**Kick-off memo: above-knee leg prosthesis**

People who have lost a leg above the knee want to walk, go down stairs and sit without minding every step. Clinics ask us for a complete right leg prosthesis, from the wearer's own laminated thigh socket down to the foot, with a knee whose resistance is controlled by a microprocessor. We plan 1,000 a year.

**What it must do**
- Carry a 125 kg wearer with the whole weight on forefoot or heel, and pass ISO 10328 for that weight. A turn on the planted foot twists the shin with 30 Nm.
- Bend at least 120°, and swing freely at up to 400°/s.
- Resist 100 Nm from straight to 90°, for stairs and sitting down, and go from free to stiff in 0.15 s.
- If power or electronics fail, leave the wearer a stiff knee, not a loose one.
- Run 120 hours on a charge, be sealed to IP68, and work from −15 to 40 °C.

**What it must fit**
- At most 2.9 kg without the socket. Under trousers, knee and shin may be 110 mm wide and 135 mm deep.
- A size 26 shoe. The knee centre stands no more than 570 mm above the sole; the fitter sets the height for each wearer.
- The clinics' standard parts: M36 × 1.5 socket thread; 34 mm shin tube; four-screw pyramid joint (dome radius 26 mm, head 18 mm square, M8 set screws).
- At socket and ankle the fitter needs 6° of tilt each way, and he also sets toe-out.

**Money and means**
Parts and assembly should stay under €4,000 a leg, tooling included. We have our own machine shop and assembly room. Suppliers near us do sheet metal, composites, forging, plastics and rubber, castings, heat treatment, plating, springs, printing and circuit boards.

---

The worst static case is the whole wearer on the ball of the foot. 125 kg is 1,226 N, and in a size 26 foot the ball lies about 120 mm ahead of the shin's axis, so everything from ankle to socket sees 1,226 × 0.12 = 147 Nm. The second case is the brake, which has to take 100 Nm while the knee folds.

**A brake that folds with the knee**

A motor could hold the knee. But 100 Nm at 200°/s is 350 W, and the motor's reducer would drag in every free swing. The wearer supplies the motion, so I only need to resist it, and oil does that with two small valves. A rotary vane round the knee axis is tempting. At 16 MPa, a vane 38 wide between radii 8 and 20 gives 16 × 38 × (20² − 8²)/2 = 102 Nm at any angle. But its chamber has square corners, which leak at that pressure and take no stock seal. A round cylinder takes stock rings, so I choose a linear damper behind the knee.

Its upper pivot sits on the knee head, 29 behind the axis and 5.5 above it. The lower pivot is 162 below and 6 behind. The distance between them goes from 169.1 with the leg straight to 132.6 at dead centre, a stroke of 36.5. The lever is 28 mm at the start, but only 14 at 75° of bend. A 24 bore at 16 MPa gives 7.2 kN, so 102 Nm there; a 20 bore would give 71. At 90° the lever is down to 5.4 mm and the knee resists only 39 Nm. To hold 100 Nm at 90°, the upper pivot would have to rise to about 12.5 above the axis. Its 10 mm bore would then break through the head's top, at 17, and the stroke would grow to 45.5, with 2 mm less between the pivots at dead centre. The 5.5 is too low: the pivot must rise to 12.5 in a taller head, whose room under the tilted socket receiver has to be laid out. With 9 mm more stroke and those 2 mm less, the lower pivot must go down by 11, in a longer frame.

The rod displaces oil, and oil swells. A sprung 20 mm piston under the cylinder takes up both. Of 35 ml, heating from 20 to 110 °C adds about 2.2 ml, or 7 mm of travel. The rod needs up to 5.8, and there are 13. With the higher pivot it needs 7.3, and a cylinder 9 mm longer holds 4 ml more oil, which makes the 7 for heat 7.8, so the 13 must grow to over 15. Cooling to −20 °C takes 3.1 of the 3.5 on the other side, and all of it with the added oil, so that side must grow as well. This piston and its spring fill the middle of the body at the lower pivot, so the damper hangs on two short pins, not one long one.

Each valve is a 6 mm steel core turning in a bronze sleeve, with opposed windows so that the oil doesn't push it sideways. I estimate 0.011 Nm of friction. A 10 mm gearmotor gives 0.6 mNm × 36 × 0.8 = 0.017 Nm and turns the 86° to shut in 0.11 s. At the end stop, 100°, a 0.4 mm jet is open, so the failed state is a stiff knee that still yields slowly: about 40°/s under 60 Nm, to be tested. A 0.47 F capacitor drives the flexion valve there if the battery drops out, and a watchdog does so if the processor hangs.

**A shin shell at this price**

The frame has to carry the knee bearings, the damper's pins, both stops and the tube. A carbon laminate would be lightest, but hand lay-up with metal seats bonded in is the wrong cost at 1,000 a year. Milled from solid, a 3 mm shell starts as a 6 kg block. I take a gravity die casting in A356 round a sand core, machined at its seats. It has 2° of draft, and its cheeks swell inward under the knee bearings. Before machining it is heat-treated to T6, for a yield near 180 MPa; as cast it would yield at 95. My estimates of its stress, to be tested, are 86 MPa at full damper force and 80 with 147 Nm on the extension stop.

At that stop the head's nose presses a polyurethane pad, 12 × 34, centred 33 ahead of the axis: 4.5 kN, or 11 MPa. Past about one degree it lands on metal. Two acetal stops under the lever end the bend at 135°.

The knee turns on a hollow 16 mm hardened shaft in two drawn-cup needle bearings. In flexion the damper loads them with at most 7.2 kN, 3.6 each if the load is central. The head is milled 7075. A magnet in the shaft's end faces an angle sensor under one cap.

**From socket to shoe**

Both alignment joints follow the four-screw standard. The pyramids are titanium grade 5, with a yield of about 830 MPa, because the set screws bear on their flanks with 147/0.033 = 4.5 kN. Toughened stainless 420 would bear that too, but weigh three quarters more. The socket receiver can be titanium grade 2: in its thread relief, 33.9 over a 27 bore, 147 Nm give 64 MPa, against a yield of about 275; fatigue at that notch is still to be worked out. The ankle receiver is grade 5 again, since its neck is also the load sensor: 27 over 24 gives 200 MPa, or 1.75 mm of strain per metre, which strain gauges read well. How many steps they last at that is to be tested.

The shin tube is drawn 34 × 2 aluminium, sawn to the wearer's length and clamped by a slit neck and collar, which also sets toe-out. The ankle receiver is bonded into it over 65 mm and cross-pinned. If the bond let go, 30 Nm would shear the 4 mm pin with 1,000 N on each side, or 80 MPa. The foot's two carbon leaves are bought as a module by size and weight; developing our own would not pay at this volume.

**Water, leads and putting it together**

I don't try to seal the whole shin. The rubber protector keeps knocks off, the frame drains through two 6 mm holes, and the electrical items are sealed where they sit. The main board sits in a gasketed housing, and each of its six leads enters through its own silicone grommet. The battery is potted and charges through a round pad, so there is no socket to leak. Leads run inside the frame, with slack at the damper's lower pivot. Damper and tube unplug at sealed couplings.

Apart from the cast frame and socket anchor, the main metal parts are cut from bar, plate or tube, which needs no tooling. Plastic covers are moulded with 1.2 to 1.5 mm walls.

The damper is built and filled first. Pivot inserts go into the frame from inside, then battery, charger and electronics. The damper enters from behind and gets its pins. Head, shaft and upper pin follow, then collar and tube. The protector wraps round and buttons shut at its rear seam, and foot and socket adapter go on last. For service it comes apart in reverse: with the protector open, the socket adapter, knee head and pivot pins come out before the damper.

**Against the brief**

- 125 kg and ISO 10328: to be tested. At one body weight the frame has 180/80 in hand on its stop, and 180/86 at full damper force; without its heat treatment it would have only 95/80 and 95/86. The standard's proof load is higher, and I expect the frame to fail first. It must be recalculated at the standard's loads, and for fatigue over its 3 million cycles, before testing, and its walls thickened where they fall short.
- 30 Nm of twist: to be tested at the clamps.
- 120° of bend: met, 135°.
- 400°/s swing: to be tested; the check valves are sized for 450.
- 100 Nm to 90°: missed. It holds to 75°, then falls to 61 Nm at 85° and 39 at 90°. At 75° only 2% is in hand, and with the higher pivot nothing at 90°, so the relief valve must never open below 16 MPa.
- Stiff in 0.15 s: to be tested; the valve needs 0.11 s at rated speed.
- Stiff after a failure: missed in two cases. Loss of battery or processor is covered up to the dead centre at 99°; beyond it, when the wearer already sits, the open extension valve lets the knee fold freely. And a valve has no return spring, so a broken motor or motor lead only raises a warning. The flexion valve needs one that drives it and the dead gearmotor to the end stop, and a stronger motor: over 2 × 0.011 = 0.022 Nm, plus the gearmotor's own drag, to open against it. Friction and drag must be measured first, and spring and motor need room under the valve lid. May the knee still fold freely beyond the dead centre, 111° with the higher pivot? That I ask the buyer.
- 120 hours: to be tested. 5,200 mAh allow 43 mA on average; the two 3 V supplies can draw 90 between them, so the controller rests the electronics between readings, more than half the time. The valve motors' strokes come on top, and the current over a day's walking must be added up before release. Holding the flexion valve open against its new spring will take current too.
- IP68: to be tested.
- −15 to 40 °C: the oil has room from −20 to 110 °C, if the sprung piston gets its longer travel; the rest is to be tested.
- 2.9 kg: missed. I estimate 3.07, because of the cast frame. In steel, ankle receiver and pyramids would weigh about 0.55 by their volume; titanium grade 5, 43% lighter, saves 0.24 of that. How its flanks bear the set screws is to be tested. The other 0.17, and what the longer frame and damper and any thicker walls add, must come off protector and foot shell by foaming their rubber, and whether that is enough has to be weighed.
- 110 × 135 mm: met, 96 wide and about 123 deep over shield and catches.
- Size 26 shoe: met, the shell is 259 long where the size takes a 260 foot; with the sock it is 263 long and 90 wide.
- Knee centre: met, 518 above the sole of the 570 allowed, with the tube cut to suit; the longer frame adds 11 at most.
- Standard parts: met, with the M36 × 1.5 thread, a 34 tube, and pyramids of dome radius 26 and 18 square under M8 screws.
- 6° of tilt: met, 7° each way. One screw length serves the whole range, so at 7° back the socket's front screw stands proud, and the fitter may swap it for a shorter one.
- Toe-out: met, set at the tube clamp.
- €4,000: not costed. The cast frame, bought foot springs and bar-turned parts serve it; the titanium in pyramids and ankle costs more than steel. Parts, assembly and the tooling's share must be priced at 1,000 a year.

The model that follows doesn't yet have the higher damper pivot, with its taller head, longer frame and damper and longer travel of the sprung piston, nor the flexion valve's spring and stronger motor, nor the foamed rubber. These, the frame's recalculation, the sums of current, cost and the socket thread's fatigue, and the buyer's answer hold up its release.

design.py (build123d, millimetres) builds the pieces and their assembly, and ends with product, the parts list, where each made piece names the folder of its shop programs. Its other words: bodies: what moves as one, the first standing still; joins: how the copies of a body hold; joints: a tree, each at 0 in the pose drawn; after: joints that move first; holds_by: the pair that keeps a setting, or hand, or load; stops: copies that meet at the end of a range; loops: pins that close a linkage; springs: their two ends; cables: drawn only; order: each copy with the way it comes from, and how far; show: about six seconds of the product at work; stands: false if it is held, hung or bolted down; mounted: what a wall, door or bench holds; comes_out: pulls right out; bends: pressed aside as the other moves; part_of: the larger machine; in_place: wound, tied or threaded where it sits; carries: the load of its use; yearly: how many are made in a year; spec: the ratings, loads, sizes and flows of such a product; turn: leaves its place by turning; drives: what moves each axis. Part 1 of 4:

FILE: design.py
"""Right above-knee prosthesis: hydraulic microprocessor knee in a rubber protector, sensor pylon, leaf-spring foot.

The shin's frame has its origin on the knee axis: x forward, y toward the other leg, z up the pylon.
"""

import math
from bisect import bisect
from itertools import accumulate, pairwise

from build123d import *


# ---- Pose and axes
KNEE_HEIGHT = 406
SWING = 45
PREFLEX = 4
FLEXION = 135
ALIGN = 7  # tilt of a pyramid joint each way
TOE_OUT = 5
ANKLE_Z = -383  # centre of the foot's dome
LEVER = (-29, 5.5)  # upper damper pivot, in the head
PIVOT = (-6, -162)  # lower damper pivot
FAR = 300  # reach of cuts that go right through
EDGE = 0.5  # lead-in chamfers
PRESS, TIGHT = 0.035, 0.04  # interference on diameter, of made and of bought parts
LAPPED, SNUG, SLIP, RUN, BOND = 0.008, 0.01, 0.03, 0.04, 0.06  # play on diameter: a lapped pair, an h6 raceway, close and running fits, a glue gap
SHAFT_F7, BUSH_OVER, SEAT_R6 = 0.02, 0.02, 0.03  # off the nominal size: pin and bore of an ISO 3547 bush, and the light-metal seat of a drawn cup

# ---- Protector
# z, front, back, half width, x of the widest line, fullness in front and behind, narrowing to the back, x and depth of the shin crease
CALF = [
    (22, 46, -9, 35, 0, 3.0, 5, 0, 30, 0),
    (19, 49, -14, 37.5, -3, 3.0, 6, 0, 30, 0),
    (12, 52, -19, 38.5, -6, 3.0, 6, 0, 30, 0),
    (2, 55, -21, 38.5, -7, 3.0, 6, 0, 30, 0),
    (-8, 56, -20, 38.5, -6, 3.0, 6, 0, 30, 0),
    (-19, 56, -14, 38.5, 0, 2.9, 6, 0, 30, 0),
    (-30, 56, -12, 38.5, 3, 2.8, 6, 0, 30, 0),
    (-42, 55, -12, 38.5, 4, 2.7, 5, 0, 32, 0),
    (-53, 52, -16, 39, 4, 2.7, 5, 0, 34, 0),
    (-68, 51, -25, 42, 3, 2.7, 4.5, 0.04, 32, 0.3),
    (-84, 52, -35, 45, 1, 2.6, 4.5, 0.12, 28, 1),
    (-101, 52, -48, 47.5, -2, 2.5, 4.5, 0.24, 23, 1.4),
    (-116, 51, -58, 48, -4, 2.4, 4.5, 0.32, 21, 1.8),
    (-127, 50, -60, 48, -5, 2.4, 4.5, 0.35, 23, 2.4),
    (-146, 46, -55, 46, -5, 2.4, 4.5, 0.35, 26, 2.8),
    (-160, 44, -50, 44, -4, 2.4, 4.5, 0.32, 27, 2.8),
    (-180, 40, -42.5, 40.5, -3, 2.4, 4.5, 0.26, 27, 2.6),
    (-200, 36, -35.5, 36, -2, 2.4, 4.5, 0.22, 26, 2.2),
    (-215, 33, -32, 32.5, -2, 2.4, 4.5, 0.18, 25, 1.7),
    (-229, 30, -34, 29.5, -2, 2.4, 4.5, 0.16, 24, 1),
    (-248, 26.5, -33.5, 26, -1, 2.3, 4.5, 0.12, 22, 0),
    (-255, 25, -29, 24.5, -1, 2.3, 4, 0.1, 22, 0),
    (-259, 22, -24, 22, -1, 2.2, 3.5, 0.1, 22, 0),
]
CALF_TOP, CALF_BOTTOM = CALF[0][0], CALF[-1][0]
SKIN_WALL = 2.3
CREASE_WIDTH = 6
SLOT_WIDTH, SLOT_END, SLOT_FRONT, SLOT_RADIUS = 49, -108, 37, 16
SEAM = 1.2
# Raised fields round the knee: how far each stands proud, and its outline from the side
KNEE_FIELDS = [
    (1.4, [(-30, -36), (42, -49), (33, -18, 60), (15, 11.5, 6), (-6, 11.5), (-9, 7), (-10.2, 7.8), (-6.8, 13), (16, 13, 7), (34.5, -17.5, 60), (43.6, -49.3), (70, -54), (70, 21), (-30, 21)]),
    (2.7, [(33, 21.4), (45, 3, 25), (48, -30, 80), (47, -56), (70, -60), (70, 21.4)]),
]
# Sunk fields: the gutter under the knee, from the side; the panels under the slot and round the catches and the charging pad, from behind
GUTTER = [(-30, -36.3), (43, -49.5), (43, -52.5), (-30, -39.3)]
REAR_PANELS = [
    [(-27, -111, 2), (-24, -124, 2), (24, -124, 2), (27, -111, 2)],
    [(-24, -127, 2), (-22, -148, 2), (22, -148, 2), (24, -127, 2)],
    [(-24, -153, 3), (-24, -186, 40), (-15, -213, 3), (15, -213, 3), (24, -186, 40), (24, -153, 3)],
    [(-20, -222, 2), (-19, -246, 10), (-14, -253, 2), (14, -253, 2), (19, -246, 10), (20, -222, 2)],
]
SUNK, SHIELD_RISE = 0.8, 4
SHIELD = [(-20, 21.8), (-18, -40, 60), (-12, -66, 6), (12, -66, 6), (18, -40, 60), (20, 21.8)]  # from the front
CATCH_LENGTH, CATCH_WIDTH, CATCH_THICK = 29, 13, 2
CATCH_SEATS = [(-58.8, -137, 16), (-34.6, -235, 0)]  # x, z, slope
CATCH_LAND, CATCH_PAD = (36, 18), 2.2  # the raised land under a catch, and the rubber that a stud grips
STUD_PITCH, STUD_D, STUD_HEAD, STUD_HEAD_H = 16, 4, 5.2, 1.2
PAD_AT, PAD_SLOPE, PAD_D, PAD_GAP = (-43, -180), 20, 41, 1.5

# ---- Foot shell and sock
# Sections from the toe round the heel to the cuff: x, z on the instep; x, z on the sole or behind; half width; y of the middle; fullness at both
FOOT = [
    (195.5, -491, 195.5, -496, 7, 10, 2.2, 2.2),
    (193, -485, 192, -501, 18, 9, 2.4, 2.4),
    (187, -481, 184, -506, 27, 7, 2.5, 2.8),
    (170, -478, 166, -512, 38, 3, 2.5, 3.2),
    (146, -475, 138, -517, 44, 0, 2.4, 3.8),
    (122, -470, 106, -517.5, 45, -1, 2.3, 4.2),
    (100, -460, 68, -514.5, 42, -1, 2.2, 4.4),
    (82, -450, 24, -514, 38, -1, 2.2, 4.6),
    (71, -442, -18, -517, 36, 0, 2.2, 4.6),
    (65, -437, -50, -517, 35, 0, 2.2, 4),
    (62, -434, -63, -511, 35, 0, 2.2, 3.4),
    (60, -432, -67, -497, 35, 0, 2.2, 3),
    (57, -429, -64, -471, 35, 0, 2.3, 2.7),
    (54, -426, -58, -444, 34, 0, 2.4, 2.5),
    (51, -423, -55, -429, 33, 0, 2.4, 2.5),
]
CUFF = [
    (46, -420, -53, -424, 31, 0, 2.4, 2.5),
    (32, -420, -51, -420, 29, 0, 2.5, 2.6),
    (21, -419, -50, -417, 27, 0, 2.8, 2.7),
    (18, -411, -47, -409, 26, 0, 3, 2.8),
    (18, -400, -41, -391, 25, 0, 3, 3),
    (22, -394, -38, -381, 27, 0, 3, 3),
    (22, -387, -35, -376, 25, 0, 3, 3),
    (28, -379, -37, -370, 28, 0, 2.6, 2.8),
    (27, -374, -30, -363, 26.5, 0, 2.4, 2.4),
    (26, -370, -30, -353, 28, 0, 2.3, 2.3),
    (24, -367, -24, -342, 25, 0, 2.2, 2.2),
]
SOCK_WALL, SHELL_WALL = 1, 2.4
FOOT_STEP, FOOT_RUNS = 4, 12
SHELL_TOE, SHELL_TOP = 193, -429
TOE_PAD_TOP = -498  # the toe is solid up to here, and cored from behind above it
INSOLE_Z, HEEL_LIP, TOE_POCKET, SHELL_GRIP = -511.5, -38, 152, 0.3  # blind pockets in heel and toe grip the ends of the leaves

# ---- Pyramid joints: the modular four-screw standard of leg prostheses
DOME_R, DOME_BASE = 26, 17
PYRAMID_D, PYRAMID_SIDE, PYRAMID_FOOT, PYRAMID_TOP = 21, 18, 24, 37
FLANK, PYRAMID_ROOT = 14, 3.5  # undercut of the flanks and the radius at their root, which leaves a neck 13.5 square
ADJUST_M, ADJUST_Z, ADJUST_TIP = 8, 32, 6.8  # the screws, where they meet the flanks, and their tips
RECEIVER_FOOT, RECEIVER_SIDE, RECEIVER_CORNER, RECEIVER_BORE, SOCKET_ROOM = 20.7, 27.4, 5.5, 27, 36.5
CONE_D, CONE_TOP = (38, 51), 36
ANCHOR_M, ANCHOR_PITCH = 36, 1.5  # the M36 x 1.5 thread of lamination anchors
ANCHOR_D, ANCHOR_TOP = 53, 47
SPIGOT_D, SPIGOT_TOP, SPIGOT_PLAY = 42, 41, 0.2  # lifts the thread's relief 4.5 clear of the pocket
ANCHOR_HUB_D, THREAD_TOP = 45, 52
LUG_WIDTH, LUG_END, LUG_SCREW_Y, SLIT = 16, 42, 34, 2
ARM_R, ARM_WIDTH, ARM_THICK, ARM_KNEE, ARM_LENGTH, ARM_SPLAY = 24, 14, 3, 55, 25, 20  # four arms, splayed round the socket's end
ARM_HOLE_D, ARM_HOLES = 5, (8, 18)  # the laminate is laced through them
ANKLE_D, ANKLE_SHOULDER, ANKLE_TOP = 41, 36.5, 43
ANKLE_ROOM = 39.5

# ---- Knee head
HEAD_HALF, HEAD_BACK, LEVER_UNDER = 19, -41, -3
HUB_BACK, HUB_R, NOSE_X, NOSE_UNDER = -15, 18, 39, -2
HEAD = [(HEAD_BACK, LEVER_UNDER), (HUB_BACK, LEVER_UNDER), (HUB_BACK, -HUB_R, 8), (HUB_R, -HUB_R, 11), (HUB_R, NOSE_UNDER), (NOSE_X, NOSE_UNDER), (NOSE_X - 7, DOME_BASE, 12), (HEAD_BACK, DOME_BASE, 11)]
STEM_D, STEM_END, STEM_ROOT = 22, -12, 1  # the knee shaft runs through the pyramid's stem, and so squares and locks it
NOSE_HOLE_AT, NOSE_HOLE_D = (23, 7.5), 10  # saves weight
LOCK_M, LOCK_TOP = 5, 19  # a set screw down the pyramid holds the shaft by its flat
FORK_GAP, FORK_END, FORK_RADIUS = 14.2, -17, 4.5
UPPER_PIN_D, BUSH_WALL, PIN_HEAD = 10, 1, (12, 7)  # only the pin's head is pressed in
SHAFT_D, SHAFT_BORE, SHAFT_HALF, SHAFT_FLAT, FLAT_WIDTH = 16, 8, 31.9, 7.2, 5.2
CUP_D, CUP_LENGTH, MAGNET_D, MAGNET_H, MAGNET_FACE = 10, 6, 6, 2.5, 30.2
BEARING_D, BEARING_WIDTH, WASHER_D, WASHER_THICK, KNEE_CORD = 22, 12, 24, 1, 1.3  # HK1612
RECESS_D, RECESS = 27, 0.7  # carries a thrust washer and its ring in each side of the head
STOP_WIDTH, STOP_UNDER, STOP_SCREW_X, STOP_SEAT = 11, -9.5, -19.7, -6.4
HORN_SCREW_X, HORN_SEAT, HORN_WELL_D = -38, -11, 4.5  # a second, smaller screw, whose well opens to the stop's back
KEY_BACK, KEY_TOP, KEY_RADIUS = -23, 0, 1  # a key on each stop bears in a groove across the head
KEY_PLAY = 0.2  # in front of the key, since the load presses it backward
STOP_FRONT = HUB_BACK - KEY_PLAY
KEY_GROOVE, STOP_KEY = ([(KEY_BACK, LEVER_UNDER), (front, LEVER_UNDER), (front, KEY_TOP, KEY_RADIUS), (KEY_BACK, KEY_TOP, KEY_RADIUS)] for front in (HUB_BACK, STOP_FRONT))
STOP = [(HEAD_BACK, LEVER_UNDER), (-39, -16, 3), (-36, -19), (-26.5, STOP_UNDER, 3.5), (STOP_FRONT, STOP_UNDER), (STOP_FRONT, LEVER_UNDER)]
STOP_Y = HEAD_HALF - STOP_WIDTH / 2

# It is heat-treated to T6, with a yield near 180 MPa: the damper's 7.2 kN at the relief pressure give 86 MPa at most, its 4 kN in walking 48, and 147 Nm on the stop 80
# z, front, back, half width, x of the widest line, fullness in front and behind, narrowing to the back; x, depth and reach of the cheek's inward swell
FRAME = [
    (24, 43, -40, 32.5, -4, 3.0, 4, 0, -4, 3, 14),
    (10, 48.5, -40, 33.5, -4, 3.0, 4, 0, -4, 7, 18),
    (-10, 50.5, -40, 33.5, -4, 3.2, 4, 0, 2, 9, 34),
    (-28, 50.3, -40.5, 33.5, -4, 3.2, 4, 0, -6, 7.5, 14),
    (-45, 49.5, -42, 34, -4, 3.2, 4, 0, -8, 6, 13),
    (-68, 47.5, -46, 36, -4, 3.1, 4, 0.05, -19, 3.8, 14),
    (-100, 48, -52, 38.5, -4, 2.7, 4, 0.13, -36, 2.2, 14),
    (-128, 45, -53, 39.5, -5, 2.4, 3.6, 0.2, -44, 1, 22),
    (-146, 42, -47.5, 39, -5, 2.4, 4, 0.15, -10, 2, 22),
    (-160, 40, -41, 38, -4, 2.4, 3.5, 0.18, -8, 1.5, 22),
    (-180, 36, -33.5, 35, -3, 2.4, 3.4, 0.1, -6, 3, 18),
    (-200, 27.5, -25, 26.5, -1, 2.1, 2.3, 0.05, -4, 1, 16),
    (-214, 22.5, -22.5, 22.5, 0, 2, 2, 0, 0, 0, 22),
    (-226, 22, -22, 22, 0, 2, 2, 0, 0, 0, 22),
    (-262, 22, -22, 22, 0, 2, 2, 0, 0, 0, 22),
]
FRAME_WALL, FRAME_TOP, FRAME_BOTTOM, FRAME_DRAFT = 3, 17.5, CALF_BOTTOM + SKIN_WALL, 2
FRAME_OPENING = [(62, 5), (24, 5, 10), (12, FRAME_TOP, 15), (-17, FRAME_TOP, 16), (-17, -8, 14), (-7, -21, 14), (-7, -48, 30), (-19, -72, 40), (-38, -103, 40), (-44, -122, 8), (-68, -122), (-68, 34), (62, 34)]
KNEE_BOSS_D, CHEEK_IN, CHEEK_OUT = 33, HEAD_HALF - RECESS + WASHER_THICK + 0.05, 34.5
CAP_D, CAP_SEAT, CAP_FACE, CAP_WALL = 25.5, 32.2, 35, 1.2
TAIL_LENGTH, TAIL_WIDTH, TAIL_ANGLE, TAIL_HOLE, TAIL_BUSH = 21, 14, -45, 6, (22, 26.5, 29.5)  # the cap's tail, over the angle board's lead; the mouth of its bush and both ends of the throat
WEB_X, WEB_TOP, WEB_UNDER, WEB_BEVEL, WEB_ROOT = 22.5, -4, -12, 4.5, 5
GUSSET_THICK, GUSSET_END = 8, -32  # under the web, between the flexion stops
# Extension stop: 147 Nm press the polyurethane pad with 11 MPa and 0.3 in, half a degree; at one degree the nose lands on metal
LAND_WIDTH, LAND_TOP = 4, NOSE_UNDER - 0.5
BUMPER_X, BUMPER_SIZE, BUMPER_SEAT, BUMPER_CORNER, BUMPER_GRIP = 33, (12, 34), -6, 3.5, 0.1
PIVOT_BOSS_D, PIVOT_BOSS_IN, PIVOT_BOSS_DROP, PIVOT_BOSS_ROOT = 44, 22.3, 4.5, 8  # the boss is thickest below, where the pin presses
PIVOT_LAND, PIVOT_LAND_OUT, PIVOT_FACE = 32, 38.2, 38.5
INSERT_D, INSERT_FLANGE, INSERT_LIP = 28, 31, 1  # the flange lies inside, so that the damper holds the insert captive
PIVOT_PIN_D, PIVOT_M, PIVOT_THREAD, PIVOT_HEAD, PIVOT_KEY, PIVOT_BUSH = 8, 10, 7, 14, 5, 8
TUBE_D, TUBE_WALL, TUBE_TOP, TUBE_BOTTOM = 34, 2, -208, -338  # the 34 mm pylon standard
NECK_D, NECK_TOP, NECK_CORE, SLIT_TOP, SLIT_RELIEF, NECK_ROOT = 40, -234, 31, -218, 6, 1
FRAME_FLOOR, SCUPPER_Z, SCUPPER_D = TUBE_TOP + 3.5, TUBE_TOP + 2.5, 6  # a hole in each side drains the shin down to the bung, and the protector's seam lets the water out
COLLAR_D, COLLAR_HEIGHT, COLLAR_BACK, COLLAR_SCREW_X = 46, 16, -29, -24.5
SEAT_END, SKIRT_BORE = NECK_TOP - COLLAR_HEIGHT, 35  # the tube's seat, 42 deep, ends with the collar; the skirt below only carries the protector
CLAMP_M, CLAMP_SPOT = 5, 10

# ---- Damper, from its lower pivot along the rod
BODY_FRONT, BODY_BACK, BODY_HALF, BODY_BOTTOM, BODY_TOP, BODY_BEVEL = 15, -16, 21, -12, 116.5, 1.8
BLOCK_BACK, BLOCK_BOTTOM, BLOCK_TOP = -31, 14, 44  # the valve block
BODY = [(BODY_FRONT, BODY_BOTTOM, 3.5), (BODY_FRONT, BODY_TOP), (BODY_BACK + 1.5, BODY_TOP), (BODY_BACK, BODY_TOP - 4), (BODY_BACK, BLOCK_TOP), (BLOCK_BACK, BLOCK_TOP), (BLOCK_BACK, BLOCK_BOTTOM + 6), (BLOCK_BACK + 3, BLOCK_BOTTOM), (BODY_BACK, BLOCK_BOTTOM), (BODY_BACK, BODY_BOTTOM, 1.5)]
RELIEF, RELIEF_HALF = (-3, 12, 72), 15.5  # the flanks are thinned in front of x, between two heights
FIN_D, FIN_PITCH, FIN_COUNT, FIN_SLANT, FIN_START, FIN_LENGTH = 3, 5.5, 5, 24, (-10, 113), 40
RISER_RIB, RISER_RIB_RISE = (-15, -6, 56, 96), 3
SPINE_HALF, SPINE_BACK, SPINE_TOP = 3, -24.5, 87  # carries the lid between the motors
BORE_D, BORE_FLOOR, ROD_D, ROD_M = 24, 34, 8, 6
GLAND_M, GLAND_D, GLAND_THREAD, GLAND_LENGTH, FLANGE_THICK = 26, 29, 6.5, 15, 1.5  # M26 x 1
BACKUP_WIDTH, BACKUP_SCARF = 1, 30  # a PTFE back-up ring on the dry side of the gland's O-ring, 0.7 inside the honed bore, and the angle of its cut
ROD_BUSH, ROD_SEAL, WIPER = (ROD_D + 2 * BUSH_WALL, 6), (14, 4), (12, 3)  # outside diameter and width, from the oil outward
GUIDE_WALL, GUIDE_PLAY = 1.5, 0.25  # both pistons ride on PTFE rings and the rod in its bush, which keep metal off metal
SPANNER_D, SPANNER_DEPTH = 2.5, 2.5  # pin holes in gland and piston
PISTON_LAND, PISTON_NOSE, PISTON_GUIDE = 11, (16, 3), (-10, -7.3)
ROD_LENGTH = 56.5  # stroke in reserve: 1.6 under the eye at dead centre, and 1.9 over the piston with the knee straight
PISTON_ROOT, PISTON_GROOVE, PISTON_SPANNER = 19, (-6.1, -3.9), 14  # the seal stays 1.7 short of the riser's mouth
ROD_CONE = 1.7  # 60 degrees: it leads the rod through the gland's seals, and seats in the piston
EYE_D, EYE_WIDTH, EYE_NECK, EYE_NECK_D, EYE_THREAD = 18, 14, 13, 10, 6.5
# Filled at 20 C, the balancer has 3.5 to its roof and 13 to its cap. The rod takes 5.5; the rest is room for the oil from -20 to 110 C
BALANCER_D, BALANCER_ROOF, BALANCER_AT, BALANCER_LENGTH, BALANCER_CROWN, BALANCER_GUIDE = 20, 26, 22.5, 15.5, 10, (-14.2, -10)
BALANCER_NOSE, BALANCER_RING_Z = (7, 4.5), -7  # at the roof the nose keeps the gallery open and the ring 2.5 short of it
SETTING_M, SETTING_DEPTH, CAP_KEY = 3, 6, 4  # a screw through the cap's open hexagon holds the balancer while the oil goes in
VENT_SIZE = (8, 2.5)  # a membrane then shuts the hexagon to water and grit
BALANCER_M, BALANCER_THREAD, BALANCER_FLANGE, SPRING_POCKET, CAP_BARREL = 22, 6, (25, 2), (13, 23), (16, 22.5)  # M22 x 1
EXTENSION_SPRING = {"wire": 1.5, "outer": 20, "active_coils": 7, "free_length": 64}
BALANCER_SPRING = {"wire": 1.7, "outer": 12.6, "active_coils": 12, "free_length": 55}  # 62 to 88 N at 20 C: 2 bar at least
CORD, STEM_CORD, SQUEEZE = 1.5, 1, 0.2  # O-rings
BALANCER_ROOT, CORE_ROOT = 17.4, 4.25  # the rings that move are squeezed by an eighth only
VALVE_X, VALVE_Y, VALVE_D, VALVE_PLUG = -22, 8.5, 9, 7
# A valve is shut short of its end stop. At the stop, the safe state, a fixed jet is open: the knee yields at about 40 degrees a second
# under 60 Nm, and 15 Nm bring it back from a full kneel over the dead centre in half a second
VALVE_SHUT, VALVE_TURN, JET_D, JET_ANGLE, JET_DROP = 86, 100, 0.4, -124, 1
PORT_Z, GALLERY_Z, PORT_D, WINDOW_D = 37, 23.5, 4, 3.5  # working ports, the low-pressure gallery and the windows of the valves
RISER_AT, RISER_D, RISER_MEET = (-10, 15.5), 5.25, 56  # leads to the rod side
FILL, BLEED = (8, 1, 8), (6, 0.75, 6)  # thread, pitch and length of the screw plugs at its lower and upper end
RISER_MOUTH, RISER_SLANT = 99.7, 42  # its slanted drilling from the cylinder
CHECK_D, CHECK_LENGTH, CHECK_SEAT, CHECK_THROAT = 6.5, 7, 3.2, 4  # 103 ml/s, at 450 degrees a second, take 1.5 bar
REFILL_AT, SAFETY_AT, SAFETY_D, SAFETY_SEAT = (0, 4), (0, -4.5), 5.5, 1.6  # check and relief valve in the cylinder's floor
# Plugged cross drillings: mouth, direction, depth
DRILLINGS = [
    ((BLOCK_BACK, -VALVE_Y, PORT_Z), (1, 0, 0), 24),
    ((BLOCK_BACK, RISER_AT[1], PORT_Z), (1, 0, 0), RISER_AT[0] - BLOCK_BACK),
    ((BLOCK_BACK, 0, GALLERY_Z), (1, 0, 0), 25),
    ((BLOCK_BACK, RISER_AT[1], GALLERY_Z), (1, 0, 0), RISER_AT[0] - BLOCK_BACK),
    ((VALVE_X, BODY_HALF, PORT_Z), (0, -1, 0), BODY_HALF - VALVE_Y),
    ((VALVE_X, BODY_HALF, GALLERY_Z), (0, -1, 0), BODY_HALF + VALVE_Y),
]
SLEEVE_LENGTH, SLEEVE_HEAD, SLEEVE_STEP, SLEEVE_WAIST, SLEEVE_RING_Z = 14, 15, 1.5, 8.2, -2.5
STEM_LEAD, STEM_LEAD_ANGLE = 0.7, 15  # the sleeve's lead-in for the stem's O-ring, at the angle of ISO 3601-2
CORE_D, CORE_LENGTH, CORE_COLLAR, CORE_NECK, CORE_RING_Z, METER_SLIT = 6, 12, (6.6, 1), 5.5, 0, (0.4, 2.45)
RETAINER_D, RETAINER_LENGTH, RETAINER_PRESS, CORE_FLOAT, CORE_PLAY = 7.4, 2, 0.025, 0.3, 0.2  # a ring in the sleeve takes the oil's thrust on the core
DRAIN_Z, DRAIN_ROOT, DRAIN_WIDTH, DRAIN_HOLE, DRAIN_BORE = -2, 5, 1, 0.8, 1.5  # keeps the working pressure off the stem's ring
TANG_WIDTH, TANG_HEIGHT, COUPLER_D, COUPLER_SCREW_Z, STOP_SLOT = 1.5, 2.6, 6.5, 4.1, 3
END_PLAY = 0.6  # at each end of the coupler, and over the tang in its slot
MOTOR_D, MOTOR_LENGTH, MOTOR_M, MOTOR_PITCH, MOTOR_NOSE = 10, 22, 8, 0.5, 3
MOTOR_SHAFT, MOTOR_FLAT = (2, 4), 0.75
RETAINER_Z = SLEEVE_STEP + CORE_FLOAT + CORE_COLLAR[1]
TANG_Z = RETAINER_Z + RETAINER_LENGTH
COUPLER_Z = TANG_Z + END_PLAY
COUPLER_LENGTH = SLEEVE_HEAD - MOTOR_NOSE - END_PLAY - COUPLER_Z
VALVE_LID = [(BODY_BACK, 108), (-18.5, 107.5), (-29.5, 80, 6), (BLOCK_BACK, 62, 40), (BLOCK_BACK, BLOCK_TOP)]
VALVE_LID_HALF, VALVE_LID_CORNER, VALVE_LID_SCREWS, VALVE_LEAD_Z = 16.5, 5, (64, 83), 53
# A raised band across the lid at its upper screw, and a tongue down over the lower one, from behind
LID_FIELD, LID_FIELD_RISE = [(-14.5, 87.5, 1), (-14.5, 76, 1), (-11, 76, 1), (-11, 48, 2), (11, 48, 2), (11, 76, 1), (14.5, 76, 1), (14.5, 87.5, 1)], 0.5
WALL, DRAFT, SHUT_OFF = 1.5, 1, 3  # mouldings; an edge at which the mould's halves shut leans more
INSIDE_RADIUS = WALL / 2  # where their walls meet

# ---- Electronics
BOX_AT, BOX_SIZE, BOX_DEPTH, BOX_SHOULDER, BOX_NOSE, BOX_CORNER = (30.5, -67.5), (37, 69), 12.5, 9.3, 22, 4
BOX_POST, BOX_MOUNT, LID_THICK = 30.5, 18, 1  # lid screws and frame screws from the middle
FOAM, GASKET = 1.5, 1  # the lid's gasket, free and squeezed: the lid stops on inserts that stand so far proud
BOX_M, INSERT_HOLE = 2, 3  # screws of lid and board; depth of the holes for inserts
BOARD_SIZE, BOARD_THICK, BOARD_SEAT, BOARD_HOLES = (32, 54), 1, 8, [(-7, -23), (9, 14)]
PLUG_X, PLUG_ROWS, LEAD_D, WIRE_D, LEAD_DEPTH = 10, (-2, -8.5, -15), 1.6, 0.7, 3.2
GROMMET_HOLE, GROMMET_D, GROMMET_BORE, GROMMET_FLANGE = 3.5, 3.9, 1.5, (5.2, 0.9)  # a closed ring for each lead, squeezed by a fifth between jacket and hole
COUPLING_D, SOCKET_LENGTH, PLUG_LENGTH, PLUG_NOSE = 7, 12, 10, (5, 6)  # sealed couplings to damper and pylon
COUPLING_X, COUPLING_Z = -12, 37  # on the damper's flanks
THERMISTOR_Z, THERMISTOR_SIZE = 91, (4, 2)  # on the cylinder's wall, under the valve lid
RESERVE_AT, RESERVE_SIZE, RESERVE_PINS = (0, 9), (21, 14, 3.2), (0, 4)  # the supercapacitor and its holes in the board
VIBRATOR_AT, VIBRATOR_SIZE = (8, 21), (8, 2.7)
ANGLE_BOARD_THICK, PYLON_BOARD_D, PYLON_PLUG_X, GAUGE_WIRES_X = 0.8, 27.5, -8, 9
PACK_AT, PACK_TILT, CELL_D, PACK_D, PACK_LENGTH = (24.5, -139), 7, 18.6, 19.6, 70  # two 18650 cells side by side, potted
CRADLE_WALL, CRADLE_LENGTH, CRADLE_LAND, CLIP_X, CLIP_Y = 1.5, 60, 12, 3, 21.5
PAD_DEPTH, EAR_PITCH, EAR_D, EAR_THICK, EAR_BOSS, COIL_SIZE = 7.5, 51, 9, 2, 12.8, (36, 3)
COIL_HOLE_AT, COIL_HOLE_D = -9, 7

# ---- Pylon
BAND_HEIGHT, BAND_THICK, PYLON_SEAL = 15, 0.15, 2
BUNG_LENGTH, COUPLING_DOWN, SPARE_R = 6, 9, 9  # the bung seals on the plug, flush with the tube's end, so that no water stands on it; spare lead is coiled above and below
SENSOR_FOOT, SENSOR_WAIST, SENSOR_BORE, WAIST_RADIUS = (29, 3), (27, 27), (24, 33), 3  # the ankle receiver's gauged neck: diameter and upper end
SENSOR_LENGTH, SENSOR_FLOOR, SENSOR_MOUTH = 92, 2, 26
# The spigot is bonded over 65 with toughened epoxy. A land centres it, and the film is 0.45 thick toward both ends: 147 Nm shear its upper edge with 10 MPa
SENSOR_LAND, SENSOR_END_D = (45, 70), 29.1
CROSS_PIN_D, CROSS_PIN_HOLE, CROSS_PIN_LENGTH, CROSS_PIN_Z = 4, 4.1, 33.5, 85  # locks the foot against pull and twist without the bond; the frame's skirt covers its ends
SENSOR_SEAT, GAUGE_SIZE, GAUGE_Z, GAUGE_HOLE = 42, (0.2, 6), 11, (3, 21)

# ---- Foot: the two carbon leaves are a foot maker's spring module, bought by size and wearer's weight
TANG_BACK, TANG_FRONT, TANG_TOP, TANG_BOTTOM, TANG_ROOT, FOOT_BOLTS = -11, 2, 12, -26, 1, (2, -17)  # from the dome's centre
LEAF_WIDTH, FORE_THICK, HEEL_THICK = 44, (9.5, 9.5, 7.5, 7.5, 5, 3.5, 3), (6, 6, 5, 4.5, 4, 4)  # from joint to joint of straights and bends
FORE_TOP, FORE_UPRIGHT, FORE_RADII, FORE_SLOPE, TOE_RISE, TOE_LENGTH = -372, 47, (70, 90), 18, 10, 36
HEEL_START, HEEL_LAP, HEEL_RADIUS, HEEL_SLOPE, HEEL_FLAT = 44, 44, 32, 32, 11
# The wearer on the heel prises the lap at 2.3 to 1: 2.8 kN on the two screws, 6 MPa under their washers and 16 MPa of shear in the laminate
HEEL_BOLT, HEEL_BOLT_PITCH, TOE_CORNER, HEEL_CORNER = 12, 20, 18, 10
BALL_X, HEEL_X = 120, -46  # where the floor pushes
WASHER_M6, WASHER_M8, NUT_M6 = (18, 6.4, 1.6), (16, 8.4, 1.6), (10, 6, 5.2, 7)  # ISO 7093, ISO 7089 and ISO 7040
WEDGE_X, WEDGE_TOP, WEDGE_WIDTH = (-10, 12), -466, 36

PITCH = {2: 0.4, 2.5: 0.45, 3: 0.5, 5: 0.8, 6: 1, 8: 1.25}  # ISO coarse threads
FINE = 1  # the pitch of all larger threads but the anchor's


# ---- Sketch and loft helpers
def outline(points, plane=Plane.XZ):
    """A face through corners (u, v) or (u, v, radius)."""
    face = Face(Wire.make_polygon([p[:2] for p in points]))
    for u, v, radius in (p for p in points if len(p) == 3):
        face = face.fillet_2d(radius, [face.vertices().sort_by_distance((u, v, 0))[0]])
    return face.moved(plane.location)


def prism(points, low, high, plane=Plane.XZ):
    """An outline drawn out from low to high along its plane's normal."""
    return Solid.extrude(outline(points, plane.offset(low)), plane.z_dir * (high - low))


def oblong(u0, u1, v0, v1, radius=0):
    return [(u, v, radius) if radius else (u, v) for u, v in ((u0, v0), (u1, v0), (u1, v1), (u0, v1))]


def eased(rows, ring_of, step):
    """Rings of points about step apart, on curves that pass through the rows and never overshoot them."""
    apart = lambda a, b: sum((p - q).length for p, q in zip(a, b)) / len(a)
    gaps = [apart(a, b) for a, b in pairwise(ring_of(*row) for row in rows)]
    rates = [[(v - u) / h for u, v in zip(a, b)] for (a, b), h in zip(pairwise(rows), gaps)]
    slopes = [rates[0], *([2 * p * q / (p + q) if p * q > 0 else 0 for p, q in zip(a, b)] for a, b in pairwise(rates)), rates[-1]]
    fine = [ring_of(*rows[0])]
    for k, h in enumerate(gaps):
        for t in (i / 8 for i in range(1, 9)):
            blend = ((1 + 2 * t) * (1 - t) ** 2, t * t * (3 - 2 * t), t * (1 - t) ** 2 * h, t * t * (t - 1) * h)
            fine.append(ring_of(*(sum(w * v for w, v in zip(blend, column)) for column in zip(*rows[k : k + 2], *slopes[k : k + 2]))))
    run = [0, *accumulate(apart(a, b) for a, b in pairwise(fine))]
    count = round(run[-1] / step)
    spots = [(bisect(run, s := run[-1] * k / count) - 1, s) for k in range(1, count)]
    return [fine[0], *([p + (q - p) * ((s - run[i]) / (run[i + 1] - run[i])) for p, q in zip(*fine[i : i + 2])] for i, s in spots), fine[-1]]


def squircle(count, ahead, behind):
    """Points round a unit superellipse, from behind; 2 is a circle and 6 nearly a square."""
    for turn in (math.pi * (2 * k / count - 1) for k in range(count)):
        c, s = math.cos(turn), math.sin(turn)
        n = ahead if c > 0 else behind
        reach = (abs(c) ** n + abs(s) ** n) ** (-1 / n)
        yield c * reach, s * reach


def skin(rings, rise=0, runs=1):
    """A smooth solid through rings of points, its surface moved out by rise. One that turns a corner is lofted in several runs."""
    wires, last = [], len(rings) - 1
    middles = [sum(ring, Vector()) / len(ring) for ring in rings]
    for i, ring in enumerate(rings):
        before, after, count = max(i - 1, 0), min(i + 1, last), len(ring)
        axis = (ring[0] - middles[i]).cross(ring[count // 4] - middles[i]).normalized()
        hand = math.copysign(1, axis.dot(middles[after] - middles[before]))
        points = []
        for k, point in enumerate(ring):
            normal = (ring[(k + 1) % count] - ring[k - 1]).cross(rings[after][k] - rings[before][k]).normalized() * hand
            point = point + normal * rise
            points.append(point - axis * (point - middles[i]).dot(axis) if i in (0, last) else point)
        quarters = []
        for first in range(count // 8, count, count // 4):
            span = range(first, first + count // 4 + 1)
            ways = [(points[(k + 1) % count] - points[(k - 1) % count]) / 2 for k in (span[0], span[-1])]
            quarters.append(Edge.make_spline([points[k % count] for k in span], ways, parameters=list(span), scale=False))
        wires.append(Wire(quarters))
    lofts = [Solid.make_loft(wires[a : b + 1]) for a, b in pairwise(last * k // runs for k in range(runs + 1))]
    if runs == 1:
        return lofts[0]
    sides = [face for run in lofts for face in run.faces().filter_by(GeomType.BSPLINE)]
    return Solid(Shell([Face(wires[0]), *sides, Face(wires[-1])]))


def rear_plane(x, z, slope):
    """A plane on the back of the calf: its x runs across the leg, its y up it, and its normal points out and down by slope."""
    return Plane((x, 0, z), x_dir=(0, -1, 0), z_dir=(-math.cos(math.radians(slope)), 0, -math.sin(math.radians(slope))))


def across(x, z, side=1):
    """A plane in the middle of the leg whose normal points to one side."""
    return Plane((x, 0, z), x_dir=(1, 0, 0), z_dir=(0, side, 0))


def polar(length, angle):
    return Vector(length * math.cos(math.radians(angle)), length * math.sin(math.radians(angle)))


def lean(angle):
    return math.tan(math.radians(angle))


# ---- Features
def turned(points, on=Plane.XY):
    """A profile of (radius, z) revolved about a plane's normal."""
    return Solid.revolve(outline(list(dict.fromkeys(points))), 360, Axis.Z).moved(on.location)


def barrel(d, low, high, chamfers=(0, 0), on=Plane.XY):
    (a, b), r = chamfers, d / 2
    return turned([(0, low), (r - a, low), (r, low + abs(a)), (r, high - abs(b)), (r - b, high), (0, high)], on)


def boss(d, low, high, chamfers=(0, 0), on=Plane.XY):
    add(barrel(d, low, high, chamfers, on))


def bore(d, low, high, leads=(0, 0), on=Plane.XY):
    add(barrel(d, low, high, (-leads[0], -leads[1]), on), mode=Mode.SUBTRACT)


def groove(root, low, high):
    add(turned(oblong(root / 2, FAR, low, high)), mode=Mode.SUBTRACT)


def pocket(points, low, high, plane=Plane.XZ):
    add(prism(points, low, high, plane), mode=Mode.SUBTRACT)


def drilled(d, at, along, depth):
    """A hole that ends in the drill's point."""
    add(turned([(0, 0), (d / 2, 0), (d / 2, depth), (0, depth + d / 2 * lean(20))], Plane(at, z_dir=along)), mode=Mode.SUBTRACT)


def tapped(m, at, along, depth):
    drilled(m - PITCH[m], at, along, depth + 2 * PITCH[m])
    bore(m, 0, depth, on=Plane(at, z_dir=along))


def threaded(m, shoulder, tip, pitch=FINE):
    """A male thread from a shoulder, with its relief and a chamfer at the tip."""
    way, nose = math.copysign(1, tip - shoulder), 0.7 * pitch
    relief = shoulder + way * 1.5 * pitch
    add(turned([(0, shoulder), (m / 2 - nose, shoulder), (m / 2 - nose, relief), (m / 2, relief), (m / 2, tip - way * nose), (m / 2 - nose, tip), (0, tip)]))


def ring_root(d, cord):
    """The bottom of the groove for an O-ring that seals in a bore d."""
    return d - 2 * cord * (1 - SQUEEZE)


def ring_groove(root, z, cord=CORD):
    groove(root, z - 0.7 * cord, z + 0.7 * cord)


def corners(body, *open_faces):
    """The edges at which a body's faces meet at an angle, but for those round its open faces."""
    rims, normals = [edge for face in open_faces for edge in face.edges()], {}
    for face in body.faces():
        for edge in face.edges():
            normals.setdefault(edge, []).append(face.normal_at(edge @ 0.5))
    return [edge for edge, pair in normals.items() if edge not in rims and pair[0].get_angle(pair[-1]) > 10]


def post(d, root, tip, at):
    """A drafted round post along z, d across at its tip."""
    return turned([(0, root), (d / 2 + abs(tip - root) * lean(DRAFT), root), (d / 2, tip), (0, tip)], Plane((*at, 0)))


# ---- Protector, catches, foot shell and sock
def calf_ring(z, front, back, half, widest, ahead, behind, narrowing=0, crease_x=0, crease=0):
    ring = []
    for u, v in squircle(56, ahead, behind):
        x, y = u * (front - widest if u > 0 else widest - back), v * half * (1 - narrowing * max(-u, 0) ** 1.7)
        dent = crease * math.exp(-(((widest + x - crease_x) / CREASE_WIDTH) ** 2)) * min(abs(2 * v), 1) ** 2 / math.hypot(x, y)
        ring.append(Vector(widest + x * (1 - dent), y * (1 - dent), z))
    return ring


def make_protector():
    rings = eased(CALF, calf_ring, 6)
    knee = [ring for ring in rings if ring[0].Z > SLOT_END]
    room = skin(rings, -SKIN_WALL) & prism(oblong(-FAR, FAR, CALF_BOTTOM + SKIN_WALL, CALF_TOP - SKIN_WALL), -FAR, FAR)
    fields = [skin(knee, rise) & prism(points, -FAR, FAR) for rise, points in KNEE_FIELDS]
    shield = skin(knee, SHIELD_RISE) & prism(SHIELD, 0, FAR, Plane.YZ)
    floor = skin(rings, -SUNK)
    sunk = [prism(GUTTER, -FAR, FAR) - floor, *(prism(points, -FAR, 0, Plane.YZ) - floor for points in REAR_PANELS)]
    seats = [rear_plane(*place) for place in CATCH_SEATS]
    with BuildPart() as part:
        add(skin(rings))
        for field in sunk:
            add(field, mode=Mode.SUBTRACT)
        for field in (*fields, shield):
            add(field)
        for seat in seats:
            with BuildSketch(seat):
                RectangleRounded(*CATCH_LAND, 5)
            extrude(amount=-8)
        add(room, mode=Mode.SUBTRACT)
        # Openings for the damper, the knee head and the pylon
        add(prism(oblong(-SLOT_WIDTH / 2, SLOT_WIDTH / 2, SLOT_END, FAR, SLOT_RADIUS), -FAR, 0, Plane.YZ), mode=Mode.SUBTRACT)
        add(prism(oblong(-FAR, SLOT_FRONT, -SLOT_WIDTH / 2, SLOT_WIDTH / 2, 10), CALF_TOP - 2 * SKIN_WALL, FAR, Plane.XY), mode=Mode.SUBTRACT)
        with Locations((0, 0, CALF_BOTTOM)):
            Cylinder(TUBE_D / 2 + 0.3, 4 * SKIN_WALL, mode=Mode.SUBTRACT)
        # Window for the charging pad
        with BuildSketch(rear_plane(*PAD_AT, PAD_SLOPE)):
            Circle(PAD_D / 2 + PAD_GAP)
        extrude(amount=10, both=True, mode=Mode.SUBTRACT)
        # Button holes of the catches
        for seat in seats:
            for side in (-1, 1):
                hole = seat.shift_origin(seat.from_local_coords((side * STUD_PITCH / 2, 0)))
                bore(STUD_D, -CATCH_PAD, 0, on=hole)
                bore(STUD_HEAD + 1.5, -2 * CATCH_PAD, -CATCH_PAD, on=hole)
        # Pads that bear on the axis caps
        for side in (-1, 1):
            boss(BEARING_D, CAP_FACE, CAP_FACE + SKIN_WALL, on=across(0, 0, side))
        # The seam at which it opens
        add(prism(oblong(-FAR, 0, CALF_BOTTOM - 1, SLOT_END + 1), -SEAM / 2, SEAM / 2), mode=Mode.SUBTRACT)
    return part.part


def make_catch():
    with BuildPart() as part:
        with BuildSketch():
            SlotOverall(CATCH_LENGTH, CATCH_WIDTH)
        extrude(amount=CATCH_THICK)
        chamfer(part.edges().group_by(Axis.Z)[-1], EDGE)
        for side in (-1, 1):
            stud = Plane((side * STUD_PITCH / 2, 0, 0))
            boss(STUD_D, -CATCH_PAD, 0, on=stud)
            boss(STUD_HEAD, -CATCH_PAD - STUD_HEAD_H, -CATCH_PAD, (EDGE, 0), stud)
    return part.part


def foot_ring(x0, z0, x1, z1, half, y, above, below):
    return [Vector((x0 + x1 + (x0 - x1) * u) / 2, y + v * half, (z0 + z1 + (z0 - z1) * u) / 2) for u, v in squircle(32, above, below)]


def make_sock():
    rings = eased(FOOT + CUFF, foot_ring, FOOT_STEP)
    x0, z0, x1, z1 = CUFF[-1][:4]
    with BuildPart() as part:
        add(skin(rings, 0, FOOT_RUNS))
        split(bisect_by=Plane((x0, 0, z0 - SOCK_WALL), z_dir=(z1 - z0, 0, x0 - x1)), keep=Keep.BOTTOM)
        add(skin(rings, -SOCK_WALL, FOOT_RUNS) & prism(oblong(-FAR, FOOT[0][0] - SOCK_WALL - EDGE, -2 * FAR, 0), -FAR, FAR), mode=Mode.SUBTRACT)
    return part.part


def foot_shell_bodies():
    """The outside of the foot shell, and the room in it."""
    rings = eased(FOOT + CUFF, foot_ring, FOOT_STEP)[1:]
    rings = [ring for ring in rings if ring[0].Z < CUFF[1][3]]
    inset = SOCK_WALL + 0.05
    outside = skin(rings, -inset, FOOT_RUNS) & prism(oblong(-FAR, SHELL_TOE, -2 * FAR, SHELL_TOP), -FAR, FAR)
    lip, top, toe = INSOLE_Z + HEEL_THICK[-1] + 2 * SHELL_WALL, SHELL_TOP + 1, SHELL_TOE - 3
    free = prism([(HEEL_LIP, INSOLE_Z), (TOE_POCKET, INSOLE_Z), (TOE_POCKET, TOE_PAD_TOP), (toe, TOE_PAD_TOP), (toe, top), (-FAR, top), (-FAR, lip), (HEEL_LIP, lip)], -FAR, FAR)
    for leaf in (FORE_LEAF, HEEL_LEAF):
        free += Solid.extrude(leaf_section(*leaf).moved(Pos(0, SHELL_GRIP - LEAF_WIDTH / 2)), (0, LEAF_WIDTH - 2 * SHELL_GRIP, 0))
    return outside, skin(rings, -inset - SHELL_WALL, FOOT_RUNS) & free


def make_foot_shell():
    outside, room = foot_shell_bodies()
    with BuildPart() as part:
        add(outside)
        add(room, mode=Mode.SUBTRACT)
    return part.part


# ---- Pyramid joints
FLANK_R = PYRAMID_SIDE / 2 - (PYRAMID_TOP - ADJUST_Z) * lean(FLANK)
FLANK_CUT = [(PYRAMID_SIDE / 2 - (PYRAMID_TOP - PYRAMID_FOOT) * lean(FLANK), PYRAMID_FOOT, PYRAMID_ROOT), (DOME_R, PYRAMID_FOOT), (DOME_R, PYRAMID_TOP), (PYRAMID_SIDE / 2, PYRAMID_TOP)]
DOME_D = 2 * math.sqrt(DOME_R**2 - DOME_BASE**2)
RECEIVER_POCKET = oblong(*(side * RECEIVER_SIDE / 2 for side in (-1, 1, -1, 1)), RECEIVER_CORNER)
# The axes of a receiver's screws, front, left, rear and right: each from its flank outward
ADJUSTERS = [Plane(Rot(0, 0, 90 * k) * Pos(FLANK_R, 0, ADJUST_Z) * Rot(0, 90 + FLANK, 0)) for k in range(4)]


def pyramid():
    """Dome and undercut pyramid, about the dome's centre. The wearer on the forefoot bends its neck with 105 MPa."""
    with BuildPart(mode=Mode.PRIVATE) as part:
        Sphere(DOME_R)
        split(bisect_by=Plane.XY.offset(DOME_BASE))
        boss(PYRAMID_D, DOME_BASE, PYRAMID_TOP, (0, 2 * EDGE))
        for k in range(4):
            pocket(FLANK_CUT, -DOME_R, DOME_R, Plane.XZ.rotated((0, 0, 90 * k)))
    return part.part


def receiver_seat(top):
    """The square pocket in which the pyramid tilts both ways at once, the dome's seat and the four inclined threads."""
    pocket(RECEIVER_POCKET, RECEIVER_FOOT, top, Plane.XY)
    add(Solid.make_sphere(DOME_R), mode=Mode.SUBTRACT)
    for axis in ADJUSTERS:
        bore(ADJUST_M, 2, DOME_R, on=axis)


def make_knee_pyramid():
    r = (STEM_D - SLIP) / 2
    with BuildPart() as part:
        add(pyramid())
        add(turned([(0, STEM_END), (r - EDGE, STEM_END), (r, STEM_END + EDGE), (r, DOME_BASE, STEM_ROOT), (r + 2 * STEM_ROOT, DOME_BASE), (0, PYRAMID_FOOT)]))
        bore(SHAFT_D, -STEM_D, STEM_D, on=across(0, 0))
        bore(LOCK_M, 0, LOCK_TOP)
        bore(LOCK_M + 0.3, LOCK_TOP, PYRAMID_TOP)
    return part.part


def make_socket_receiver():
    with BuildPart() as part:
        add(turned([(0, RECEIVER_FOOT), (CONE_D[0] / 2, RECEIVER_FOOT), (CONE_D[1] / 2, CONE_TOP - 1), (CONE_D[1] / 2, CONE_TOP), (0, CONE_TOP)]))
        boss(SPIGOT_D, CONE_TOP, SPIGOT_TOP, (0, EDGE))
        threaded(ANCHOR_M, SPIGOT_TOP, THREAD_TOP, ANCHOR_PITCH)
        bore(RECEIVER_BORE, SOCKET_ROOM, THREAD_TOP)
        receiver_seat(SOCKET_ROOM)
    return part.part


CLAMP_Z = (CONE_TOP + ANCHOR_TOP) / 2
ARM_TIP = Vector(ARM_R, ARM_KNEE) + polar(ARM_LENGTH, 90 - ARM_SPLAY)
ARM_TURNS = [Rot(0, 0, 45 + 90 * k) for k in range(4)]
LACE_HOLES = [Plane(turn * Pos(ARM_R, 0, ARM_KNEE) * Rot(0, 90 + ARM_SPLAY, 0) * Pos(-along, 0)) for turn in ARM_TURNS for along in ARM_HOLES]


def anchor_casting():
    inside, (x, z, _) = ARM_R - ARM_THICK, ARM_TIP
    section = [(inside, CLAMP_Z), (ARM_R, CLAMP_Z), (ARM_R, ARM_KNEE, 5), (x, z), (x - ARM_THICK, z), (inside, ARM_KNEE, 8)]
    arm = prism(section, -FAR, FAR) & prism(oblong(-ARM_WIDTH / 2, ARM_WIDTH / 2, 0, z - EDGE, 6), 0, FAR, Plane.YZ)
    with BuildPart(mode=Mode.PRIVATE) as part:
        with BuildSketch(Plane.XY.offset(CONE_TOP)) as plan:
            Circle(ANCHOR_D / 2)
            Rectangle(LUG_WIDTH, LUG_END, align=(Align.CENTER, Align.MIN))
            fillet(plan.vertices().filter_by_position(Axis.Y, 1, FAR), 3)
        extrude(amount=ANCHOR_TOP - CONE_TOP)
        fillet(part.edges().filter_by(Plane.XY), 1)
        boss(ANCHOR_HUB_D, ANCHOR_TOP, THREAD_TOP)
        with Locations(ARM_TURNS):
            add(arm)
    return part.part


def clamp_hole(on):
    """Clearance in the near jaw of a slit lug, thread in the far one."""
    bore(CLAMP_M, -FAR, 0, on=on)
    bore(CLAMP_M + 0.5, 0, FAR, on=on)

def make_socket_anchor():
    with BuildPart() as part:
        add(anchor_casting())
        bore(ANCHOR_M, CONE_TOP, THREAD_TOP)
        bore(SPIGOT_D + SPIGOT_PLAY, CONE_TOP, SPIGOT_TOP + SPIGOT_PLAY)
        pocket(oblong(-SLIT / 2, SLIT / 2, 0, FAR), CONE_TOP, THREAD_TOP, Plane.XY)
        clamp_hole(Plane((0, LUG_SCREW_Y, CLAMP_Z), z_dir=(1, 0, 0)))
        for hole in LACE_HOLES:
            bore(ARM_HOLE_D, -ARM_THICK - 1, 1, on=hole)
    return part.part


def make_ankle_receiver():
    """Receiver and load sensor in one piece, so that the gauges lie square to the four screws. 147 Nm bend the waist with 200 MPa."""
    r, neck = ANKLE_D / 2, Plane.XY.offset(ANKLE_TOP)
    with BuildPart() as part:
        add(turned([(0, RECEIVER_FOOT), (r - 2, RECEIVER_FOOT), (r, RECEIVER_FOOT + 3), (r, ANKLE_SHOULDER), (TUBE_D / 2 + EDGE, ANKLE_TOP), (0, ANKLE_TOP)]))
        receiver_seat(ANKLE_ROOM)
        boss(SENSOR_FOOT[0], 0, GAUGE_Z, on=neck)
        boss(SENSOR_END_D, GAUGE_Z, SENSOR_LENGTH, on=neck)
        boss(TUBE_D - 2 * TUBE_WALL - 2 * BOND, *SENSOR_LAND, (0, EDGE), neck)
        add(turned(oblong(SENSOR_WAIST[0] / 2, ANKLE_D, SENSOR_FOOT[1], SENSOR_WAIST[1], WAIST_RADIUS), neck), mode=Mode.SUBTRACT)
        bore(SENSOR_BORE[0], SENSOR_FLOOR, SENSOR_LENGTH, on=neck)
        bore(SENSOR_MOUTH, SENSOR_BORE[1], SENSOR_LENGTH, on=neck)
        bore(PYLON_BOARD_D, SENSOR_SEAT, SENSOR_LENGTH, on=neck)
        bore(CROSS_PIN_HOLE, -FAR, FAR, on=across(0, ANKLE_TOP + CROSS_PIN_Z))
        bore(GAUGE_HOLE[0], 0, FAR, on=across(0, ANKLE_TOP + GAUGE_HOLE[1]))  # at the side, where the ankle moment gives no stress
    return part.part


def make_foot_adapter():
    with BuildPart() as part:
        add(pyramid())
        boss(DOME_D, TANG_BOTTOM, DOME_BASE, (EDGE, 0))
        for x0, x1 in ((-FAR, TANG_BACK), (TANG_FRONT, FAR)):
            pocket(oblong(x0, x1, -FAR, TANG_TOP, TANG_ROOT), -FAR, FAR)
        for z in FOOT_BOLTS:
            bore(8, TANG_BACK, TANG_FRONT, on=Plane((0, 0, z), z_dir=(1, 0, 0)))
    return part.part


# ---- Knee
def make_knee_head():
    with BuildPart() as part:
        extrude(outline(HEAD), HEAD_HALF, both=True)
        pocket(oblong(-FAR, FORK_END, -FORK_GAP / 2, FORK_GAP / 2, FORK_RADIUS), LEVER_UNDER, DOME_BASE, Plane.XY)
        pocket(KEY_GROOVE, -FAR, FAR)
        bore(SHAFT_D, RECESS - HEAD_HALF, HEAD_HALF - RECESS, (EDGE, EDGE), across(0, 0))
        bore(UPPER_PIN_D, -HEAD_HALF, HEAD_HALF, (0, EDGE), across(*LEVER))
        bore(PIN_HEAD[0], -HEAD_HALF, PIN_HEAD[1] - HEAD_HALF, (EDGE, 0), across(*LEVER))
        bore(NOSE_HOLE_D, -HEAD_HALF, HEAD_HALF, on=across(*NOSE_HOLE_AT))
        bore(STEM_D, STEM_END - EDGE, DOME_BASE, (0, STEM_ROOT))
        for side in (-1, 1):
            bore(RECESS_D, HEAD_HALF - RECESS, HEAD_HALF, on=across(0, 0, side))
            tapped(3, (STOP_SCREW_X, side * STOP_Y, KEY_TOP), (0, 0, 1), 7)
            tapped(2, (HORN_SCREW_X, side * STOP_Y, LEVER_UNDER), (0, 0, 1), 5)
    return part.part


def make_flexion_stop():
    screw, horn = Plane((STOP_SCREW_X, 0, 0)), Plane((HORN_SCREW_X, 0, 0))
    with BuildPart() as part:
        extrude(outline(STOP), STOP_WIDTH / 2, both=True)
        extrude(outline(STOP_KEY), STOP_WIDTH / 2, both=True)
        bore(3.4, STOP_UNDER, KEY_TOP, on=screw)
        bore(6, STOP_UNDER, STOP_SEAT, on=screw)
        bore(2.4, HORN_SEAT, LEVER_UNDER, on=horn)
        bore(HORN_WELL_D, -FAR, HORN_SEAT, on=horn)
    return part.part


def make_knee_shaft():
    with BuildPart() as part:
        boss(SHAFT_D - SNUG, -SHAFT_HALF, SHAFT_HALF, (0.3, 0.3))
        bore(SHAFT_BORE, -SHAFT_HALF, SHAFT_HALF)
        bore(CUP_D, MAGNET_FACE - CUP_LENGTH, SHAFT_HALF, (0, EDGE))
        pocket(oblong(SHAFT_FLAT, SHAFT_D, -FLAT_WIDTH / 2, FLAT_WIDTH / 2), -FAR, FAR)
    return part.part


def make_magnet_cup():
    with BuildPart() as part:
        boss(CUP_D - BOND, -CUP_LENGTH, 0, (EDGE, 0))
        bore(MAGNET_D + 0.1, -MAGNET_H, 0)
    return part.part


def make_upper_pin():
    with BuildPart() as part:
        boss(UPPER_PIN_D - SHAFT_F7, -HEAD_HALF, HEAD_HALF, (0, EDGE))
        boss(PIN_HEAD[0] + PRESS, -HEAD_HALF, PIN_HEAD[1] - HEAD_HALF, (EDGE, 0.3))
    return part.part


def make_thrust_washer():
    return make_ring(WASHER_D, SHAFT_D + 0.3, WASHER_THICK)


def make_bumper():
    with BuildPart() as part:
        with BuildSketch():
            RectangleRounded(*(size + 2 * BUMPER_GRIP for size in BUMPER_SIZE), BUMPER_CORNER + BUMPER_GRIP)
        extrude(amount=NOSE_UNDER - BUMPER_SEAT)
    return part.part


def keyhole(grow, plane=Plane.XY):
    """The outline of an axis cap, its tail along x."""
    with BuildSketch(mode=Mode.PRIVATE) as plan:
        Circle(CAP_D / 2 + grow)
        SlotCenterPoint((TAIL_LENGTH / 2, 0), (TAIL_LENGTH, 0), TAIL_WIDTH + 2 * grow)
        fillet(plan.vertices().filter_by_position(Axis.X, 1, TAIL_LENGTH - 1), 5 - grow)
    return plan.face().moved(plane.location)


def cheek(side, y=0):
    """A plane across the knee axis, its normal outward and its x along the cap's tail."""
    tail = polar(1, TAIL_ANGLE)
    return Plane((0, side * y, 0), x_dir=(tail.X, 0, tail.Y), z_dir=(0, side, 0))


def make_axis_cap():
    with BuildPart() as part:
        extrude(keyhole(-0.05), CAP_SEAT - CAP_FACE)
        extrude(keyhole(-CAP_WALL, Plane.XY.offset(-CAP_WALL)), CAP_SEAT - CAP_FACE, mode=Mode.SUBTRACT)
    return part.part


# ---- Frame
BOX = Plane((BOX_AT[0], 0, BOX_AT[1]), x_dir=(0, 1, 0), z_dir=(1, 0, 0))
PACK = Plane(Pos(PACK_AT[0], 0, PACK_AT[1]) * Rot(0, PACK_TILT, 0))
PAD = rear_plane(*PAD_AT, PAD_SLOPE)
EARS = [PAD.shift_origin(PAD.from_local_coords((0, side * EAR_PITCH / 2))) for side in (1, -1)]
MOUNTS = [Plane((BOX_AT[0] + BOX_DEPTH, 0, BOX_AT[1] + side * BOX_MOUNT), x_dir=(0, 1, 0), z_dir=(1, 0, 0)) for side in (1, -1)]
MOUNT_GRIP, MOUNT_SPOT = 3, 8.5  # from the housing to the top of its countersunk screws, and their spot faces
GATE_LAND, GATE_X = oblong(-4, 4, -126, -110, 2), 47.5  # where the casting is cut from its runner
INSERT_SEAT = BODY_HALF + 0.1 + INSERT_LIP


def frame_ring(*row):
    """A section of the frame, drafted both ways from the parting at y = 0."""
    widest = row[4]
    return [Vector(p.X - lean(FRAME_DRAFT) * abs(p.Y) * math.tanh((p.X - widest) / 10), p.Y, p.Z) for p in calf_ring(*row[:-3])]


def cheek_ring(*row):
    """The same section, drawn in at the sides: the cheeks swell along the line from knee axis to lower pivot."""
    x, depth, reach = row[-3:]
    return [p - Vector(0, depth * math.exp(-(((p.X - x) / reach) ** 2)) * math.tanh(p.Y / 10)) for p in frame_ring(*row)]


def stop_web():
    """The web that carries both stops, with its gusset and its fillets into the cheeks."""
    half, front = HEAD_HALF + EDGE + WEB_ROOT, max(row[1] for row in FRAME)
    section = outline([(WEB_X, WEB_TOP, 1.5), (WEB_X, WEB_UNDER + WEB_BEVEL, 3), (WEB_X + WEB_BEVEL, WEB_UNDER, 3), (front, WEB_UNDER, 1.5), (front, WEB_TOP, 1.5)])
    root = Face(section.outer_wire().offset_2d(WEB_ROOT + EDGE))
    with BuildPart(mode=Mode.PRIVATE) as part:
        extrude(root, CHEEK_OUT, both=True)
        extrude(root, half, both=True, mode=Mode.SUBTRACT)
        extrude(section, half, both=True)
        fillet([edge for face in part.faces().filter_by(Plane.XZ) for wire in face.inner_wires() for edge in wire.edges()], WEB_ROOT)
        extrude(outline([(WEB_X + WEB_BEVEL, WEB_UNDER + 1), (front, WEB_UNDER + 1), (front, GUSSET_END)]), GUSSET_THICK / 2, both=True)
    return part.part


def pivot_boss():
    """A boss along z, blended into the cheek, which runs on along x into the rear wall."""
    r = PIVOT_BOSS_D / 2
    flank = [(r, PIVOT_BOSS_IN, 1.5), (r + 1, PIVOT_FACE - 4, PIVOT_BOSS_ROOT), (2 * r, PIVOT_FACE + 4)]
    with BuildPart(mode=Mode.PRIVATE) as part:
        revolve(outline([(0, PIVOT_BOSS_IN), *flank, (0, PIVOT_FACE + 4)], Plane.YZ), Axis.Z, 180)
        add(prism([*flank, *((-u, *rest) for u, *rest in reversed(flank))], 0, 2 * r, Plane.YZ))
    return part.part
